**Hand-over after the customer visit: table pepper mill**

The customer sells hand-decorated tableware and wants a twist-top pepper mill to match: one hand holds the body, the other turns the top. They expect to sell 20,000 a year. We supply it in one base colour and their painters add the pattern.

What they need:

- **Place on the table.** It lives in a caddy with 75 mm square pockets, under a shelf with 200 mm clear height. Empty, it should weigh no more than 250 g, as older customers found their last mill heavy.
- **Pepper.** At least 25 g of ordinary black peppercorns, up to 5 mm across. The stock must be visible without opening anything. Refilling needs no tools.
- **Grind.** The user sets it by fingers, from fine (no grain over 0.5 mm) to coarse (pieces of 1.3 mm get through). The setting must not wander while grinding.
- **Effort.** No more than 30 N at the widest part of the top in normal use.
- **Abuse.** A strong user on a jammed corn twists with 2 N m, and nothing may slip or break. People also lean on the top while reaching across the table: allow 200 N straight down.
- **Colour.** The base colour is baked at 150 °C, so every painted surface has to survive that.
- **Surroundings.** Kitchen and dining table. It is wiped with a damp cloth and never immersed. Whatever touches pepper must meet the EU food-contact rules (EC 1935/2004).
- **Price.** Their shelf price leaves about €12 for the finished mill, before the hand decoration. They will pay for tooling if it is simple.

They have no view on how it works inside or how we make it.

The designer's answer:

**What the brief asks of the mechanism**

1. **Two load cases size the parts.** The first is 2 N m between the two hands, through every joint from head to body. The second is 200 N down on the top. Normal grinding is much lighter: 30 N on a 53 mm head is 30 × 0.0265 = 0.8 N m at most.

**Painted metal outside, plain mouldings inside**

2. **Thin metal shells go over black ABS liners.** The 150 °C bake rules out painted ABS, which softens near 100 °C. A solid aluminium head of this outline is about 75 cm³, or 200 g, which uses up most of the 250 g limit. Shells are baked alone and glued on afterwards. The liners carry the detail, so the €12 goes into simple tools and not into machining.

3. **The stack is base 50 mm, clear chamber 62.5 mm, head 47.7 mm and ball 16.5 mm: 176.7 mm.** That leaves 23 mm under the shelf for fingers. The foot is 65 mm across, as wide as a 75 mm pocket comfortably takes.

4. **The reservoir is clear acrylic.** Its bore tapers from 34 mm at the foot to 31 mm at the top, 80.5 mm long. Less the shaft, the mean area is 805 mm². Filled to 10 mm under the rim it holds 805 × 70 = 56 cm³, or 28 g at 0.5 g/cm³, before counting the funnel below.

**One ball that closes, sets and decorates**

5. **The grind is set by a brass ball nut on top.** An adjuster under the foot would keep its setting during refills. But it puts a knob in the falling pepper, and the head still needs its own fastening. The ball does both jobs in one turned part, which suits the price. The cost is that refilling loses the setting.

6. **A spring works against the nut.** It pushes the inner burr down from a fixed hub, so the shaft hangs from the nut. Tightening lifts the burr 0.8 mm a turn. The spring has 0.8 mm wire, a mean diameter of 8.2 mm and 3 active coils: 70,000 × 0.8⁴ / (8 × 8.2³ × 3) = 2.2 N/mm. Compressed by 4.6 to 7.0 mm, it gives 10 to 15 N. Nut, head and shaft turn together, so grinding doesn't turn the thread.

**Turning the burr from the head**

7. **The shaft is 5 mm square aluminium 6061-T6.** At 2 N m the shear stress is 2000 / (0.208 × 5³) = 77 MPa, against a shear yield near 160 MPa. The soft metal also rivets over cold under the inner burr.

8. **A stainless drive plate, 27 × 14 × 2.5 mm, joins shaft and head.** Its square hole turns the shaft. Its outline sits in a pocket in the head liner, where the torque becomes 2000 / 23 = 87 N at each end. The two screws only hold it up.

9. **A column in the head liner backs the nut's seat.** Without it, someone leaning on the ball would push on an unsupported 0.8 mm roof. Gussets spread the column's load into the deck.

**Keeping two cones apart**

10. **The burrs have cones of 30° a side.** A 2.4 mm stroke then opens the gap between tooth tips from 0 to 2.4 × sin 30° = 1.2 mm. Grooves 0.3 mm deep at the rim add to that. The fixed burr has 36 grooves and the turning one 30, wound opposite ways so that the edges cross like shears. Coarse teeth above crack the corns first. The pocket is 27 mm, a common size in mill kits.

11. **The burrs are hardened stainless 420.** Alumina would also grind well, but riveting a shaft against it risks cracking it.

12. **The hub is moulded into the base liner, on three spokes.** A separate bridge strip would add a part and its own looseness. Here one tool sets both the hub and the burr pocket. An acetal bush runs in the hub with 0.1 mm a side, and the square has 0.05 mm. The upper end has 0.2 mm, at neck and plate together. At the burr's rim, 25 mm below the hub's middle, the float is 0.15 + 0.35 × 25/86 = 0.25 mm. One turn from the fine stop the radial gap is 0.8 × tan 30° = 0.46 mm.

13. **A bar across the outlet is the coarse stop.** It also keeps the shaft in place when the ball is off. A 3 mm ring above it holds the outer burr up and sets the stop's height.

**How each piece is made at 20,000 a year**

- Base liner, head liner, burr ring: ABS, injection moulded. This asks for draft, even walls and cored bosses.
- Bush: acetal, injection moulded, tapered like the hub's bore so that the play stays even.
- Reservoir: acrylic, moulded in a polished tool and annealed. It is widest at its foot, where the tool parts.
- Base shell: 0.5 mm stainless 304, deep drawn, then pierced. It opens towards its mouth, so the punch comes out.
- Head shell: 0.8 mm aluminium 3003. It narrows towards its mouth, which would trap a solid punch. It is spun to a straight cup, annealed and necked in on a collapsing mandrel.
- Burrs: metal injection moulded, sintered and hardened. The teeth must draw along the axis.
- Drive plate and retainer bar: stainless 304, blanked and tumbled.
- Shaft: sawn from drawn square bar, turned and threaded M5 × 0.8.
- Ball nut: brass, turned from bar, tapped, polished and lacquered.
- Spring: coiled stainless wire with closed ends.
- Bought: four 2.5 × 12 mm stainless tapping screws.

**Order of assembly**

1. Glue the painted base shell onto the base liner, notches in line.
2. Glue in the reservoir, its six keys through the notches.
3. Press the outer burr into its pocket from below.
4. Rivet the shaft under the inner burr. Slide on the spring, then the bush, collar first.
5. Pass the shaft up through the outer burr and the hub.
6. Fit the ring and the bar with two screws.
7. Screw the drive plate to the head liner, centred on a mandrel, and glue on the head shell.
8. Lower the head over the shaft. Screw the ball down until the burrs meet, then back it off one turn.

**Check against the brief**

- Shelf and caddy: met, 176.7 mm tall and 65 mm across.
- Mass: met, 225 g.
- Pepper: met, 28 g in the bore alone. The narrowest way past the inner burr's crown, just above the outer burr, is 5.1 mm at the fine stop. Float can take 0.2 mm off that at a ridge, but the flutes leave up to 7 mm.
- Visible stock, refilling without tools: met.
- Grind: fine not met on paper, coarse to be tested. I estimate that grains of 0.4 mm pass at the fine stop and 1.7 mm at the coarse one. But keeping the teeth apart despite 0.25 mm of float takes 0.25 × cos 30° = 0.2 mm more gap, and the float can open the far side by as much again, so 0.8 mm grains pass against a limit of 0.5 mm. The float must shrink, and the grooves too if that isn't enough.
- Setting while grinding: to be tested. Only friction from the spring holds the nut; there is no locking insert. If the ball creeps, it needs one.
- Effort: to be tested. I expect about 0.5 N m, or 0.5 / 0.0265 = 19 N.
- 2 N m: not met on paper. In pure twist the head's glue sees 0.17 MPa over only 5 mm of skirt, the shaft 77 MPa, the outer burr's keys 8 MPa and the reservoir's keys about 3 MPa. But a corn jammed on one side also bends the shaft and pushes on the hub's spokes. At the rim it pushes with 2000 / 10.5 = 190 N, 25 mm below the hub's middle: 190 × 25 / 14.7 = 320 MPa across the square's corners, above the yield near 275 MPa. The shaft must be thicker or stronger, or get a pivot below the burrs; the spokes are still to be worked out.
- 200 N down: to be tested. The column sees 200 / 51 = 4 MPa, but bending at the deck's edge must be worked out and needs a trial.
- 150 °C bake: met, since only bare metal shells are baked.
- Food contact: to be tested on the chosen grades. The brass stays outside the pepper space.
- Damp cloth: to be tested on the paint and the lacquer.
- €12: not costed. Shells on liners, the three-in-one ball, the moulded hub and the plain bearings serve it.

Open before release:

- There is no pivot below the burrs. A hard corn on one side also bends the shaft, so at fine settings the teeth can touch and the grind is less even. The shaft and its float must change as above.
- A ball forced hard against the fine stop loads the head's deck well beyond the spring's 15 N: at 0.5 N m, about 500 / (0.2 × 5) = 500 N. The deck must be sized for that, or the ball's torque limited. That also goes on the test list.

design.py (build123d, millimetres) builds the pieces and their assembly, and ends with product, the parts list, where each made piece names the folder of its shop programs. Its other words: bodies: what moves as one, the first standing still; joins: how the copies of a body hold; joints: a tree, each at 0 in the pose drawn; after: joints that move first; holds_by: the pair that keeps a setting, or hand, or load; stops: copies that meet at the end of a range; followers: pushed along until they touch; springs: their two ends; order: each copy with the way it comes from, and how far; show: about six seconds of the product at work; set: formed after fitting; comes_out: pulls right out; yearly: how many are made in a year; spec: the ratings, loads, sizes and flows of such a product.

FILE: design.py
"""Twist-top pepper mill: painted metal shells on black liners, a clear reservoir, cone burrs set by a brass ball nut."""

from math import radians, tan

from build123d import *


# Walls and fits
SHELL, HEAD_SHELL, WALL = 0.5, 0.8, 1.8  # steel base shell, aluminium head shell, liners of a food-contact grade
GLUE, PLAY = 0.2, 0.15  # gap on each side under a shell, and in a moulded seat
SLIDE, RUN = 0.05, 0.1  # gap on each side on the square, and in the hub: close, to keep the burrs apart
DRAFT, BLEND = 0.6, 0.5  # of the mouldings
RIM = 1.2  # black edge under each shell
FLANGE = 0.9  # stops short of the shell's trimmed edge, so that the shell seats on its top

# Base
FOOT_R, BASE_TOP_R, BASE_H = 32.5, 24.3, 50
LIP_R, LIP_BEND = 21, 1.5
HUB_R, HUB_BORE, HUB_TOP = 5.5, 7.6, 44.5
SPOKES, SPOKE_W, SPOKE_TOP = 3, 1.6, 41.5
HUB_FOOT_R, HUB_FOOT, ARCH_R, FUNNEL_TOP = 6.5, 36, 11, 33
BEARING_R, BEARING_TOP = 4.75, 43
COLLAR_R, COLLAR_H, JOURNAL_H, JOURNAL_LEAD = 6, 1, 6.8, 0.3  # the bush
CRUSH_RIBS, CRUSH_RIB_R, CRUSH = 6, 0.6, 0.05  # they centre the outer burr without play

# Reservoir
BODY_FOOT_R, BODY_TOP_R, BODY_H = 23.3, 20, 62.5
FLARE_R, FLARE_H, FLARE_LAND = 22, 10, 2
BORE_FOOT_R, BORE_TOP_R = 17, 15.5
KEYS, KEY_W, KEY_R, FRONT = 6, 2, 22.3, -90  # one key faces the front
KEY_H, NOTCH_CORNER = 2, 0.3
NECK_R, NECK_H, SPIGOT_R, SPIGOT_H = 18, 10, 18.7, 8

# Head
MOUTH_R, HEAD_TOP_R, HEAD_H = 20.5, 27.5, 46.5
MOUTH_H, SHOULDER = 3, 2.5
BALL_R, BALL_CENTRE = 9, 7.5
DECK, COLUMN_BORE_R, SHAFT_HOLE = 12, 3.6, 5.5
GUIDE_HOLE = 5.2  # steadies the shaft under the nut, and lets the spring draw its thread through
RIB_ANGLES, RIB_SPAN, RIB_H, RIB_ROOT, RIB_TIP = (60, 120), 36, 18, 1.35, 1
PLATE_L, PLATE_W, PLATE_T, PLATE_CORNER = 27, 14, 2.5, 2
PLATE_SCREW_R, PLATE_HOLE = 8, 3

# Shaft of drawn square bar, with an ISO M5 x 0.8 thread for the ball nut
SQUARE, CORNER, POSE = 5, 0.3, 15
SQUARE_HOLE = SQUARE + 2 * SLIDE
THREAD, PITCH, THREAD_L, ENGAGED = 5, 0.8, 13, 8
RELIEF_D, RELIEF_W, LEAD_IN = 3.8, 2, 0.6
TAP_DEPTH, TAP_DRILL, DRILL_DEPTH = 11, 4.2, 13
UPSET_R, UPSET_H = 3.8, 1.8

# Burrs, for the 27 mm seat of mill kits; heights on each burr count from the wide rim of its own cone
SEAT_R, FEED_R, BURR_Z, BURR_H = 13.5, 11.5, 15, 11
CONE_ANGLE, CONE_R, CONE_H, LAND = 30, 10.5, 4, 0.6  # the grinding cones
OUTER_TEETH, INNER_TEETH = 36, 30
SKEW, SKEW_STEPS = 8, 4  # the teeth wind so far from rim to throat, opposite ways on the two burrs, and cross like shears
TOOTH_IN, TOOTH_OUT = 0.8, 0.3  # depth at the throat and at the rim
BREAKERS, BREAKER_DEPTH = 12, 1.4  # the outer burr's coarse teeth
CROWN_FOOT_R, CROWN_TOP_R, CROWN_TOP = 7.3, 6, 14  # stands above the outer burr at every setting
FLUTES, FLUTE_DEPTH, RAMP_ANGLE = 5, 2, 60
FLUTE_PATH = [(-1, 12.5, 5), (2, 8.6, -10), (5, 6.2, -25), (8, 5.2, -40), (11, 4.5, -52), (CROWN_TOP, 4.2, -56)]  # height, root, turn
RECESS_R, RECESS_FLOOR_R, RECESS_H = 7.5, 5, 2.5
GROOVE_W, GROOVE_R = 3, 12.4
FINE, COARSE = 0.8, 1.6  # the inner burr's lift and drop, for a gap of 0 to 1.2 between the tips

# Spring, retainers and 2.5 x 12 tapping screws
SPRING_R, WIRE, COILS, FREE_LENGTH = 4.5, 0.8, 3, 13  # 10 to 15 N
RING_R, OUTLET_R, RING_SCREW_R = 22, 12.4, 17.5
BAR_W, BAR_T = 9, 2
SCREW_D, SCREW_L, SCREW_HEAD_R, SCREW_HEAD_H = 2.5, 12, 2.4, 2.1
SCREW_HOLE, PILOT, PILOT_L, BOSS_R = 2.8, 2, 11, 2.6

# Levels and sizes that follow
BODY_TOP = BASE_H + BODY_H
HEAD_TOP = BODY_TOP + RIM + HEAD_H
COLUMN_TOP = RIM + HEAD_H - HEAD_SHELL
PLATE_Z = BODY_TOP + DECK
PLATE_SEAT = DECK + PLATE_T
LEDGE = BURR_Z + BURR_H
ROTOR_Z = BURR_Z - FINE
SHAFT_Z = ROTOR_Z + RECESS_H
SHAFT_L = HEAD_TOP + ENGAGED - SHAFT_Z
SPRING_Z = ROTOR_Z + CROWN_TOP
BUSH_R = BEARING_R - RUN
BUSH_Z = HUB_FOOT - COLLAR_H
SPRING_L = BUSH_Z - SPRING_Z
RING_H = FINE + COARSE + LAND
BAR_Z = BURR_Z - RING_H - BAR_T
THROAT_R = CONE_R - CONE_H * tan(radians(CONE_ANGLE))
SOCKET_R = SPIGOT_R + PLAY
SLOPE = tan(radians(DRAFT))

STANDING = (Align.CENTER, Align.CENTER, Align.MIN)
HANGING = (Align.CENTER, Align.CENTER, Align.MAX)
OUTWARD = (Align.MIN, Align.CENTER)


def polar(radius, angle):
    return Vector(radius, 0).rotate(Axis.Z, angle)


def base_r(z, inset):
    """Radius of the base cone at height z, less an inset."""
    return FOOT_R + (BASE_TOP_R - FOOT_R) * (z - RIM) / (BASE_H - RIM) - inset


def key_notches(z):
    """Room for the reservoir's keys in the base shell and its liner."""
    with BuildSketch(Plane.XY.offset(z)) as notches:
        with PolarLocations(BORE_FOOT_R, KEYS, FRONT):
            RectangleRounded(KEY_R + GLUE - BORE_FOOT_R, KEY_W + 2 * GLUE, NOTCH_CORNER, align=OUTWARD)
    return notches.sketch


def pilots(z, radius):  # two cored holes for tapping screws
    with BuildPart() as holes:
        with Locations((0, 0, z)), PolarLocations(radius, 2):
            Cone(PILOT / 2, PILOT / 2 - PILOT_L * SLOPE, PILOT_L, align=STANDING)
    return holes.part


def base_cone(inset):
    """The base shell's form as a solid: its outside, or with an inset its inside."""
    with BuildPart() as cone:
        Cone(base_r(RIM, inset), base_r(BASE_H - inset, inset), BASE_H - RIM - inset, align=STANDING)
        fillet(cone.edges().sort_by(Axis.Z)[-1], LIP_BEND - inset)
    return cone.part


def make_base_shell():
    with BuildPart() as shell:
        add(base_cone(0))
        add(base_cone(SHELL), mode=Mode.SUBTRACT)
        Hole(LIP_R)
        extrude(key_notches(BASE_H - RIM), amount=-SHELL, mode=Mode.SUBTRACT)
    return shell.part


def base_hollow():  # the base liner's open underside
    skin, roof, tube, pocket = SHELL + GLUE + WALL, BASE_H - KEY_H - WALL, SOCKET_R + WALL, SEAT_R + WALL
    with BuildPart() as hollow:
        with BuildSketch(Plane.XZ):
            Polygon((0, 0), (base_r(0, skin), 0), (base_r(roof, skin), roof), (tube, roof),  # outlet recess
                    (tube - 0.2, FUNNEL_TOP - 1), (pocket + 0.2, LEDGE + 1.5), (pocket, BURR_Z),  # back of the funnel
                    (SEAT_R + BURR_H * SLOPE, BURR_Z), (SEAT_R, LEDGE), (FEED_R, LEDGE), (FEED_R, LEDGE + 1),  # burr pocket
                    (ARCH_R, FUNNEL_TOP), (HUB_FOOT_R, HUB_FOOT),  # the spokes arch over the corns that the flutes carry round
                    (BEARING_R, HUB_FOOT), (BEARING_R - (BEARING_TOP - HUB_FOOT) * SLOPE, BEARING_TOP),  # bearing for the bush
                    (0, BEARING_TOP), align=None)
            fillet([v for v in vertices() if v.X > pocket and v.Y > LEDGE], BLEND)
        revolve()
    return hollow.part


def make_base_liner():
    skin, top, hollow = SHELL + GLUE, BASE_H - SHELL, base_hollow()
    with BuildPart() as posts:  # screw bosses and the outer burr's keys
        with BuildSketch(Plane.XY.offset(BURR_Z)):
            with PolarLocations(RING_SCREW_R, 2):
                Circle(BOSS_R)
            with PolarLocations(GROOVE_R + PLAY, 2):
                Rectangle(RING_SCREW_R - GROOVE_R, GROOVE_W - 2 * PLAY, align=OUTWARD)
        extrude(amount=FUNNEL_TOP - BURR_Z, taper=-DRAFT)
        add(hollow, mode=Mode.INTERSECT)
    with BuildPart() as liner:
        with BuildSketch(Plane.XZ):  # foot rim, cone, socket and funnel, then the hub
            Polygon((FEED_R, 0), (FOOT_R - FLANGE * SLOPE, 0), (FOOT_R, FLANGE), (base_r(FLANGE, skin), FLANGE), (base_r(top, skin), top),
                    (SOCKET_R, top), (SOCKET_R - (top - FUNNEL_TOP) * SLOPE, FUNNEL_TOP), (FEED_R, LEDGE + 1), align=None)
            fillet(vertices().group_by(Axis.Y)[-1].sort_by(Axis.X)[-1], LIP_BEND - SHELL)
            fillet(vertices().sort_by_distance((SOCKET_R, FUNNEL_TOP))[0], WALL)
            fillet(vertices().sort_by_distance((FOOT_R, 0))[0], BLEND)
            Polygon((HUB_BORE / 2, HUB_FOOT), (HUB_FOOT_R, HUB_FOOT), (HUB_R, HUB_TOP), (HUB_BORE / 2, HUB_TOP), align=None)
        revolve()
        with BuildSketch(Plane.XY.offset(SPOKE_TOP)):  # spokes of the spring bridge
            with PolarLocations(BEARING_R, SPOKES, FRONT + 180):
                Rectangle(SOCKET_R - BEARING_R, SPOKE_W, align=OUTWARD)
        extrude(amount=LEDGE - SPOKE_TOP, taper=-DRAFT)
        add(hollow, mode=Mode.SUBTRACT)
        add(posts)
        with Locations((0, 0, BURR_Z)), PolarLocations(SEAT_R - PLAY - CRUSH + CRUSH_RIB_R, CRUSH_RIBS, FRONT):  # crush ribs
            Cone(CRUSH_RIB_R - BURR_H * SLOPE, CRUSH_RIB_R, BURR_H, align=STANDING)
        add(pilots(BURR_Z, RING_SCREW_R), mode=Mode.SUBTRACT)
        extrude(key_notches(BASE_H), amount=-KEY_H - PLAY, mode=Mode.SUBTRACT)
    return liner.part


def make_reservoir():
    top = BODY_H + NECK_H
    with BuildPart() as reservoir:
        with BuildSketch(Plane.XZ):
            with BuildLine():
                waist = TangentArc((BODY_TOP_R, BODY_H), (FLARE_R, FLARE_H), tangent=(SLOPE, -1))
                flare = TangentArc(waist @ 1, (BODY_FOOT_R, FLARE_LAND), tangent=waist % 1)
                land = Line(flare @ 1, (BODY_FOOT_R, 0))
                spigot = FilletPolyline(land @ 1, (SPIGOT_R, 0), (SPIGOT_R - SPIGOT_H * SLOPE, -SPIGOT_H), radius=BLEND)
                neck = FilletPolyline((NECK_R - NECK_H * SLOPE, top), (NECK_R, BODY_H), waist @ 0, radius=BLEND)
                Polyline(spigot @ 1, (BORE_FOOT_R, -SPIGOT_H), (BORE_TOP_R, top), neck @ 0)
            make_face()
        revolve()
        with BuildSketch(), PolarLocations(BORE_FOOT_R, KEYS, FRONT):  # keys against twisting
            Rectangle(KEY_R - BORE_FOOT_R, KEY_W, align=OUTWARD)
        extrude(amount=-KEY_H)
    return reservoir.part


def make_head_shell():
    with BuildPart() as shell:
        with BuildSketch(Plane.XZ):
            with BuildLine():
                flare = TangentArc((MOUTH_R, MOUTH_H), (HEAD_TOP_R, HEAD_H), tangent=(0, 1))
                Polyline(flare @ 1, (0, HEAD_H), (0, 0), (MOUTH_R, 0), flare @ 0)
            make_face()
            fillet(vertices().sort_by(Axis.X)[-1], SHOULDER)
        revolve()
        offset(amount=-HEAD_SHELL, openings=shell.faces().sort_by(Axis.Z)[0])
        Hole(SHAFT_HOLE / 2)
    return shell.part


def head_hollow():  # the head liner's underside
    bearing, roof = NECK_R + PLAY, COLUMN_TOP - WALL
    with BuildPart() as hollow:
        with BuildSketch(Plane.XZ):
            Polygon((0, 0), (bearing + BLEND, 0), (bearing, BLEND), (bearing - DECK * SLOPE, DECK),  # bearing for the neck
                    (COLUMN_BORE_R + (roof - DECK) * SLOPE, DECK), (COLUMN_BORE_R, roof),  # room for the shaft
                    (GUIDE_HOLE / 2, roof), (GUIDE_HOLE / 2, COLUMN_TOP), (0, COLUMN_TOP), align=None)
            fillet([v for v in vertices() if v.X > NECK_R and v.Y > NECK_H], BLEND)
        revolve()
        with BuildSketch(Plane.XY.offset(DECK)):  # the pocket turns the drive plate; the screws only hold it up
            RectangleRounded(PLATE_L + 2 * PLAY, PLATE_W + 2 * PLAY, PLATE_CORNER)
        extrude(amount=PLATE_T)
        add(pilots(PLATE_SEAT, PLATE_SCREW_R))
    return hollow.part


def make_head_liner():
    skirt, floor, column = MOUTH_R - HEAD_SHELL - GLUE, DECK + WALL, COLUMN_BORE_R + WALL
    with BuildPart() as liner:
        with BuildSketch(Plane.XZ):  # rim; then skirt, deck and the column that bears the nut's load
            Polygon((0, 0), (MOUTH_R - FLANGE * SLOPE, 0), (MOUTH_R, FLANGE), (skirt, FLANGE), (skirt - floor * SLOPE, floor),
                    (column + (COLUMN_TOP - floor) * SLOPE, floor), (column, COLUMN_TOP), (0, COLUMN_TOP), align=None)
            fillet(vertices().group_by(Axis.Y)[-2], WALL / 2)
            fillet(vertices().sort_by_distance((MOUTH_R, 0))[0], BLEND)
        revolve()
        for angle in RIB_ANGLES:  # gussets
            with BuildSketch(Plane.XY.offset(floor)):
                Rectangle(RIB_SPAN, RIB_ROOT, rotation=angle)
            with BuildSketch(Plane.XY.offset(floor + RIB_H)):
                Rectangle(2 * column, RIB_TIP, rotation=angle)
            loft()
        with BuildSketch(Plane.XY.offset(PLATE_SEAT + WALL)):  # back of the plate's pocket
            RectangleRounded(PLATE_L + 2 * WALL, PLATE_W + 2 * WALL, PLATE_CORNER + WALL)
        extrude(amount=-PLATE_T, taper=-DRAFT)
        with BuildSketch(Plane.XY.offset(PLATE_SEAT + WALL + PILOT_L)):  # screw bosses
            SlotCenterToCenter(2 * PLATE_SCREW_R, 2 * BOSS_R)
        extrude(amount=-PILOT_L, taper=-DRAFT)
        add(head_hollow(), mode=Mode.SUBTRACT)
    return liner.part


def make_drive_plate():
    with BuildPart() as plate:
        with BuildSketch():
            RectangleRounded(PLATE_L, PLATE_W, PLATE_CORNER)
            RectangleRounded(SQUARE_HOLE, SQUARE_HOLE, CORNER, mode=Mode.SUBTRACT)
            with PolarLocations(PLATE_SCREW_R, 2):
                Circle(PLATE_HOLE / 2, mode=Mode.SUBTRACT)
        extrude(amount=PLATE_T)
    return plate.part


def make_ball_nut():
    with BuildPart() as ball:
        with Locations((0, 0, BALL_CENTRE)):
            Sphere(BALL_R)
        split(bisect_by=Plane.XY)
        Cylinder(TAP_DRILL / 2, DRILL_DEPTH, align=STANDING, mode=Mode.SUBTRACT)
        with Locations(-Plane.XY):  # blind M5 thread
            CounterSinkHole(THREAD / 2, SHAFT_HOLE / 2, TAP_DEPTH, 90)
    return ball.part


def make_shaft():
    with BuildPart() as shaft:
        with BuildSketch():
            RectangleRounded(SQUARE, SQUARE, CORNER)
        extrude(amount=SHAFT_L - THREAD_L - RELIEF_W)
        with Locations((0, 0, SHAFT_L)):  # thread and its relief
            Cylinder(RELIEF_D / 2, THREAD_L + RELIEF_W, align=HANGING)
            Cylinder(THREAD / 2, THREAD_L, align=HANGING)
        chamfer(shaft.edges().sort_by(Axis.Z)[-1], LEAD_IN)
        Cylinder(UPSET_R, UPSET_H, align=HANGING)  # riveting this head swells the square tight in the inner burr
        chamfer(shaft.edges().sort_by(Axis.Z)[0], LEAD_IN)
    return shaft.part


def teeth(z, tip, root, count, turn):  # V teeth whose steep flanks meet when the head turns clockwise
    step = 360 / count
    gullet = step / 3 if root > tip else 2 * step / 3
    with BuildSketch(Plane.XY.offset(z)) as section:
        Polygon(*[polar(r, turn + i * step + a) for i in range(count) for r, a in ((tip, 0), (root, gullet))], align=None)
    return section.sketch


def flutes(z, root, turn):  # ramps that wedge the corns against the outer burr
    step, tip = 360 / FLUTES, root + FLUTE_DEPTH
    with BuildSketch(Plane.XY.offset(z)) as section:
        with BuildLine():
            for i in range(FLUTES):
                start = turn + i * step
                ramp = ThreePointArc(polar(root, start), polar((root + tip) / 2, start + RAMP_ANGLE / 2), polar(tip, start + RAMP_ANGLE))
                Line(ramp @ 1, polar(root, start + step))
        make_face()
    return section.sketch


def fine_cone(count, side):  # side -1: the inner burr's toothed cone; side 1: the room inside the outer burr's fine teeth
    sections = []
    for share in (i / SKEW_STEPS for i in range(SKEW_STEPS + 1)):
        tip, depth = CONE_R + share * (THROAT_R - CONE_R), TOOTH_OUT + share * (TOOTH_IN - TOOTH_OUT)
        sections.append(teeth(share * CONE_H, tip, tip + side * depth, count, side * share * SKEW))
    with BuildPart() as cone:
        loft(sections)
    return cone.part


def make_inner_burr():
    with BuildPart() as burr:
        add(fine_cone(INNER_TEETH, -1))
        extrude(burr.faces().sort_by(Axis.Z)[0], amount=LAND)
        with Locations((0, 0, CONE_H)):
            Cone(CROWN_FOOT_R, CROWN_TOP_R, CROWN_TOP - CONE_H, align=STANDING)
        loft([flutes(*level) for level in FLUTE_PATH], mode=Mode.INTERSECT)
        with Locations((0, 0, RECESS_H)):  # recess for the shaft's head
            Cone(RECESS_R, RECESS_FLOOR_R, LAND + RECESS_H, align=HANGING, mode=Mode.SUBTRACT)
        with BuildSketch(Plane.XY.offset(RECESS_H)):
            RectangleRounded(SQUARE_HOLE, SQUARE_HOLE, CORNER)
        extrude(amount=CROWN_TOP, taper=-DRAFT / 2, mode=Mode.SUBTRACT)
    return burr.part


def make_outer_burr():
    throat = teeth(CONE_H, THROAT_R, THROAT_R + BREAKER_DEPTH, BREAKERS, SKEW)
    mouth = teeth(BURR_H, FEED_R - BREAKER_DEPTH, FEED_R, BREAKERS, 2 * SKEW)
    with BuildPart() as burr:
        Cone(SEAT_R - PLAY + BURR_H * SLOPE, SEAT_R - PLAY, BURR_H, align=STANDING)
        with BuildSketch(), PolarLocations(GROOVE_R, 2):
            Rectangle(GROOVE_W, GROOVE_W, align=OUTWARD)
        extrude(amount=BURR_H, taper=-DRAFT, mode=Mode.SUBTRACT)
        loft([throat, mouth], ruled=True, mode=Mode.SUBTRACT)
        add(fine_cone(OUTER_TEETH, 1), mode=Mode.SUBTRACT)
    return burr.part


def make_spring():
    with BuildPart() as spring:
        Cylinder(SPRING_R, SPRING_L, align=STANDING)
        Hole(SPRING_R - WIRE)
    return spring.part


def make_bush():  # round journal for the square shaft, tapered like the hub's bore; the spring holds its collar against the hub
    with BuildPart() as bush:
        Cylinder(COLLAR_R, COLLAR_H, align=STANDING)
        with Locations((0, 0, COLLAR_H)):
            Cone(BUSH_R, BUSH_R - JOURNAL_H * SLOPE, JOURNAL_H, align=STANDING)
        chamfer(bush.edges().sort_by(Axis.Z)[-1], JOURNAL_LEAD)
        with BuildSketch():
            RectangleRounded(SQUARE_HOLE, SQUARE_HOLE, CORNER)
        extrude(amount=COLLAR_H + JOURNAL_H, mode=Mode.SUBTRACT)
    return bush.part


def make_burr_ring():  # holds the outer burr up with either face; its height sets the coarse stop
    with BuildPart() as ring:
        Cone(RING_R, RING_R - RING_H * SLOPE, RING_H, align=STANDING)
        Hole(OUTLET_R)
        with PolarLocations(RING_SCREW_R, 2):
            Hole(SCREW_HOLE / 2)
    return ring.part


def make_retainer_bar():
    with BuildPart() as bar:
        with BuildSketch():
            SlotCenterToCenter(2 * RING_SCREW_R, BAR_W)
            with PolarLocations(RING_SCREW_R, 2):
                Circle(SCREW_HOLE / 2, mode=Mode.SUBTRACT)
        extrude(amount=BAR_T)
    return bar.part


def make_screw():
    with BuildPart() as screw:
        Cylinder(SCREW_D / 2, SCREW_L, align=HANGING)
        chamfer(screw.edges().sort_by(Axis.Z)[0], 1)
        Cylinder(SCREW_HEAD_R, SCREW_HEAD_H, align=STANDING)
        fillet(screw.edges().sort_by(Axis.Z)[-1], 1)
        with Locations((0, 0, SCREW_HEAD_H)), PolarLocations(0, 2, angular_range=180):  # cross recess
            Box(2.6, 0.6, 1.2, align=HANGING, mode=Mode.SUBTRACT)
    return screw.part


if __name__ == "__main__":
    screw = Rot(X=180) * make_screw()
    assembly = Compound(children=[
        Location((0, 0, 0)) * make_base_liner(),  # Base liner-1
        Location((0, 0, RIM)) * make_base_shell(),  # Base shell-1
        Location((0, 0, BASE_H)) * make_reservoir(),  # Reservoir-1
        Location((0, 0, BURR_Z)) * make_outer_burr(),  # Outer burr-1
        Location((0, 0, BURR_Z - RING_H)) * make_burr_ring(),  # Burr ring-1
        Location((0, 0, BAR_Z)) * make_retainer_bar(),  # Retainer bar-1
        *[Location((0, 0, BAR_Z)) * place * screw for place in PolarLocations(RING_SCREW_R, 2)],  # Screw
        Location((0, 0, SHAFT_Z), POSE) * make_shaft(),  # Shaft-1
        Location((0, 0, ROTOR_Z), POSE) * make_inner_burr(),  # Inner burr-1
        Location((0, 0, BUSH_Z), POSE) * make_bush(),  # Bush-1
        Location((0, 0, SPRING_Z)) * make_spring(),  # Spring-1
        Location((0, 0, BODY_TOP), POSE) * make_head_liner(),  # Head liner-1
        Location((0, 0, PLATE_Z), POSE) * make_drive_plate(),  # Drive plate-1
        *[Location((0, 0, PLATE_Z), POSE) * place * screw for place in PolarLocations(PLATE_SCREW_R, 2)],  # Screw
        Location((0, 0, BODY_TOP + RIM)) * make_head_shell(),  # Head shell-1
        Location((0, 0, HEAD_TOP)) * make_ball_nut(),  # Ball nut-1
    ])

UP, DOWN = [0, 0, 1], [0, 0, -1]
PINK = "#f0d0cf paint"
HEAD_OFF = 56  # lift that clears the shaft
NUT_OFF = -360 * (ENGAGED + HEAD_OFF) / PITCH  # the thread lets go after ten turns; beyond them the hand carries the nut away
product = {
    "name": "Pepper mill",
    "yearly": 20000,

    "pieces": {
        "Base liner": {"folder": "base_liner", "material": "ABS", "finish": "black plastic"},
        "Base shell": {"folder": "base_shell", "material": "stainless steel 304", "finish": PINK},
        "Reservoir": {"folder": "reservoir", "material": "acrylic", "finish": "clear"},
        "Outer burr": {"folder": "outer_burr", "material": "stainless steel 420", "finish": "stainless steel"},
        "Inner burr": {"folder": "inner_burr", "material": "stainless steel 420", "finish": "stainless steel"},
        "Burr ring": {"folder": "burr_ring", "material": "ABS", "finish": "black plastic"},
        "Retainer bar": {"folder": "retainer_bar", "material": "stainless steel 304", "finish": "stainless steel"},
        "Shaft": {"folder": "shaft", "material": "aluminium 6061-T6", "finish": "aluminium", "set": True,
                  "threads": [{"male": True, "d": THREAD, "pitch": PITCH, "from": [0, 0, SHAFT_L], "to": [0, 0, SHAFT_L - THREAD_L]}]},
        "Bush": {"folder": "bush", "material": "acetal (POM)", "finish": "black plastic"},
        "Spring": {"folder": "spring", "material": "stainless steel 304", "finish": "stainless steel"},
        "Head liner": {"folder": "head_liner", "material": "ABS", "finish": "black plastic"},
        "Drive plate": {"folder": "drive_plate", "material": "stainless steel 304", "finish": "stainless steel"},
        "Head shell": {"folder": "head_shell", "material": "aluminium 3003-H14", "finish": PINK},
        "Ball nut": {"folder": "ball_nut", "material": "brass C360", "finish": "polished brass",
                     "threads": [{"male": False, "d": THREAD, "pitch": PITCH, "from": [0, 0, 0], "to": [0, 0, TAP_DEPTH]}]},
        "Screw": {"bought": f"TAPPING {SCREW_D}x{SCREW_L}", "material": "stainless steel 304", "finish": "stainless steel"},
    },
    "bodies": {
        "body": ["Base liner-1"],
        "head": ["Head liner-1", "Head shell-1", "Drive plate-1", "Screw-3", "Screw-4"],
        "spindle": ["Shaft-1", "Inner burr-1", "Spring-1"],  # the square keys the burr
        "bush": ["Bush-1"],
        "nut": ["Ball nut-1"],
    },
    "joins": [["Base shell-1", "Base liner-1", "glue"], ["Reservoir-1", "Base liner-1", "glue"],
              ["Head shell-1", "Head liner-1", "glue"], ["Outer burr-1", "Base liner-1", "press"], ["Shaft-1", "Inner burr-1", "stake"]],
    "joints": [
        # The hand turns the head, whose plate drives shaft, burr and bush on two bearings, neck and hub; here the bush leads
        {"name": "grind", "type": "hinge", "on": "body", "moves": "bush", "at": [0, 0, BUSH_Z], "axis": DOWN},
        {"name": "lift", "type": "slide", "on": "bush", "moves": "spindle", "at": [0, 0, BUSH_Z], "axis": UP, "range": [-COARSE, FINE]},
        {"name": "adjust", "type": "screw", "on": "spindle", "moves": "nut", "at": [0, 0, HEAD_TOP], "axis": DOWN, "pitch": PITCH,
         "range": [NUT_OFF, 360 * FINE / PITCH], "comes_out": True, "holds_by": ["Ball nut-1", "Head shell-1"]},
        # The head slides on the shaft's square and the reservoir's neck, and doesn't touch the bush
        {"name": "fill", "type": "slide", "on": "bush", "moves": "head", "at": [0, 0, PLATE_Z], "axis": UP, "range": [0, HEAD_OFF],
         "comes_out": True, "holds_by": "hand", "after": {"adjust": NUT_OFF}},
    ],
    "followers": [{"joint": "lift", "between": ["Ball nut-1", "Head shell-1"], "toward": -1}],
    "stops": [{"joint": "lift", "at": FINE, "between": ["Inner burr-1", "Outer burr-1"]},
              {"joint": "lift", "at": -COARSE, "between": ["Inner burr-1", "Retainer bar-1"]},
              {"joint": "fill", "at": 0, "between": ["Head liner-1", "Reservoir-1"]}],
    "springs": [{"copy": "Spring-1", "from": ["spindle", [0, 0, SPRING_Z]], "to": ["bush", [0, 0, BUSH_Z]]}],
    "order": [
        {"put": ["Base liner-1"]},
        {"put": ["Base shell-1"], "from": UP, "travel": 55},
        {"put": ["Reservoir-1"], "from": UP, "travel": 15},
        {"put": ["Outer burr-1"], "from": DOWN, "travel": 35},
        {"group": "spindle", "steps": [
            {"put": ["Shaft-1"]},
            {"put": ["Inner burr-1"], "from": DOWN, "travel": 20},
            {"put": ["Spring-1"], "from": UP, "travel": 145},
            {"put": ["Bush-1"], "from": UP, "travel": 145}]},
        {"put": ["@spindle"], "from": DOWN, "travel": 175},
        {"put": ["Burr ring-1"], "from": DOWN, "travel": 25},
        {"put": ["Retainer bar-1"], "from": DOWN, "travel": 25},
        {"put": ["Screw-1", "Screw-2"], "from": DOWN, "travel": 30},
        {"group": "head", "steps": [
            {"put": ["Head liner-1"]},
            {"put": ["Drive plate-1"], "from": DOWN, "travel": 15},
            {"put": ["Screw-3", "Screw-4"], "from": DOWN, "travel": 25},
            {"put": ["Head shell-1"], "from": UP, "travel": 50}]},
        {"put": ["@head"], "from": UP, "travel": 60},
        {"put": ["Ball nut-1"], "from": UP, "travel": 10},
    ],
    "show": [{"move": {"grind": 720}, "seconds": 2, "steady": True}, {"move": {"adjust": -360}, "seconds": 0.5},
             {"move": {"grind": 1080}, "seconds": 1, "steady": True}, {"move": {"adjust": NUT_OFF}, "seconds": 1},
             {"move": {"fill": HEAD_OFF}, "seconds": 0.8}, {"move": {"fill": 0}, "seconds": 0.6}, {"move": {"adjust": 0}, "seconds": 0.6}],
    "spec": {
        "size": [2 * FOOT_R, 2 * FOOT_R, HEAD_TOP + BALL_CENTRE + BALL_R], "grams": 225,
        "work": [{"drive": "grind", "by": "hand", "out": "grind", "travel": 360, "newtons": 600},
                 {"drive": "adjust", "by": "finger", "out": "lift", "travel": FINE + COARSE}],
        "loads": [{"joint": "grind", "newton_metres": 2}, {"joint": "adjust", "newton_metres": 0.5},
                  {"on": "Ball nut-1", "newtons": 200, "way": DOWN, "at": [0, 0, HEAD_TOP + BALL_CENTRE + BALL_R]},
                  {"on": "Ball nut-1", "newtons": 100, "way": [1, 0, 0], "at": [-BALL_R, 0, HEAD_TOP + BALL_CENTRE]}],
    },
}
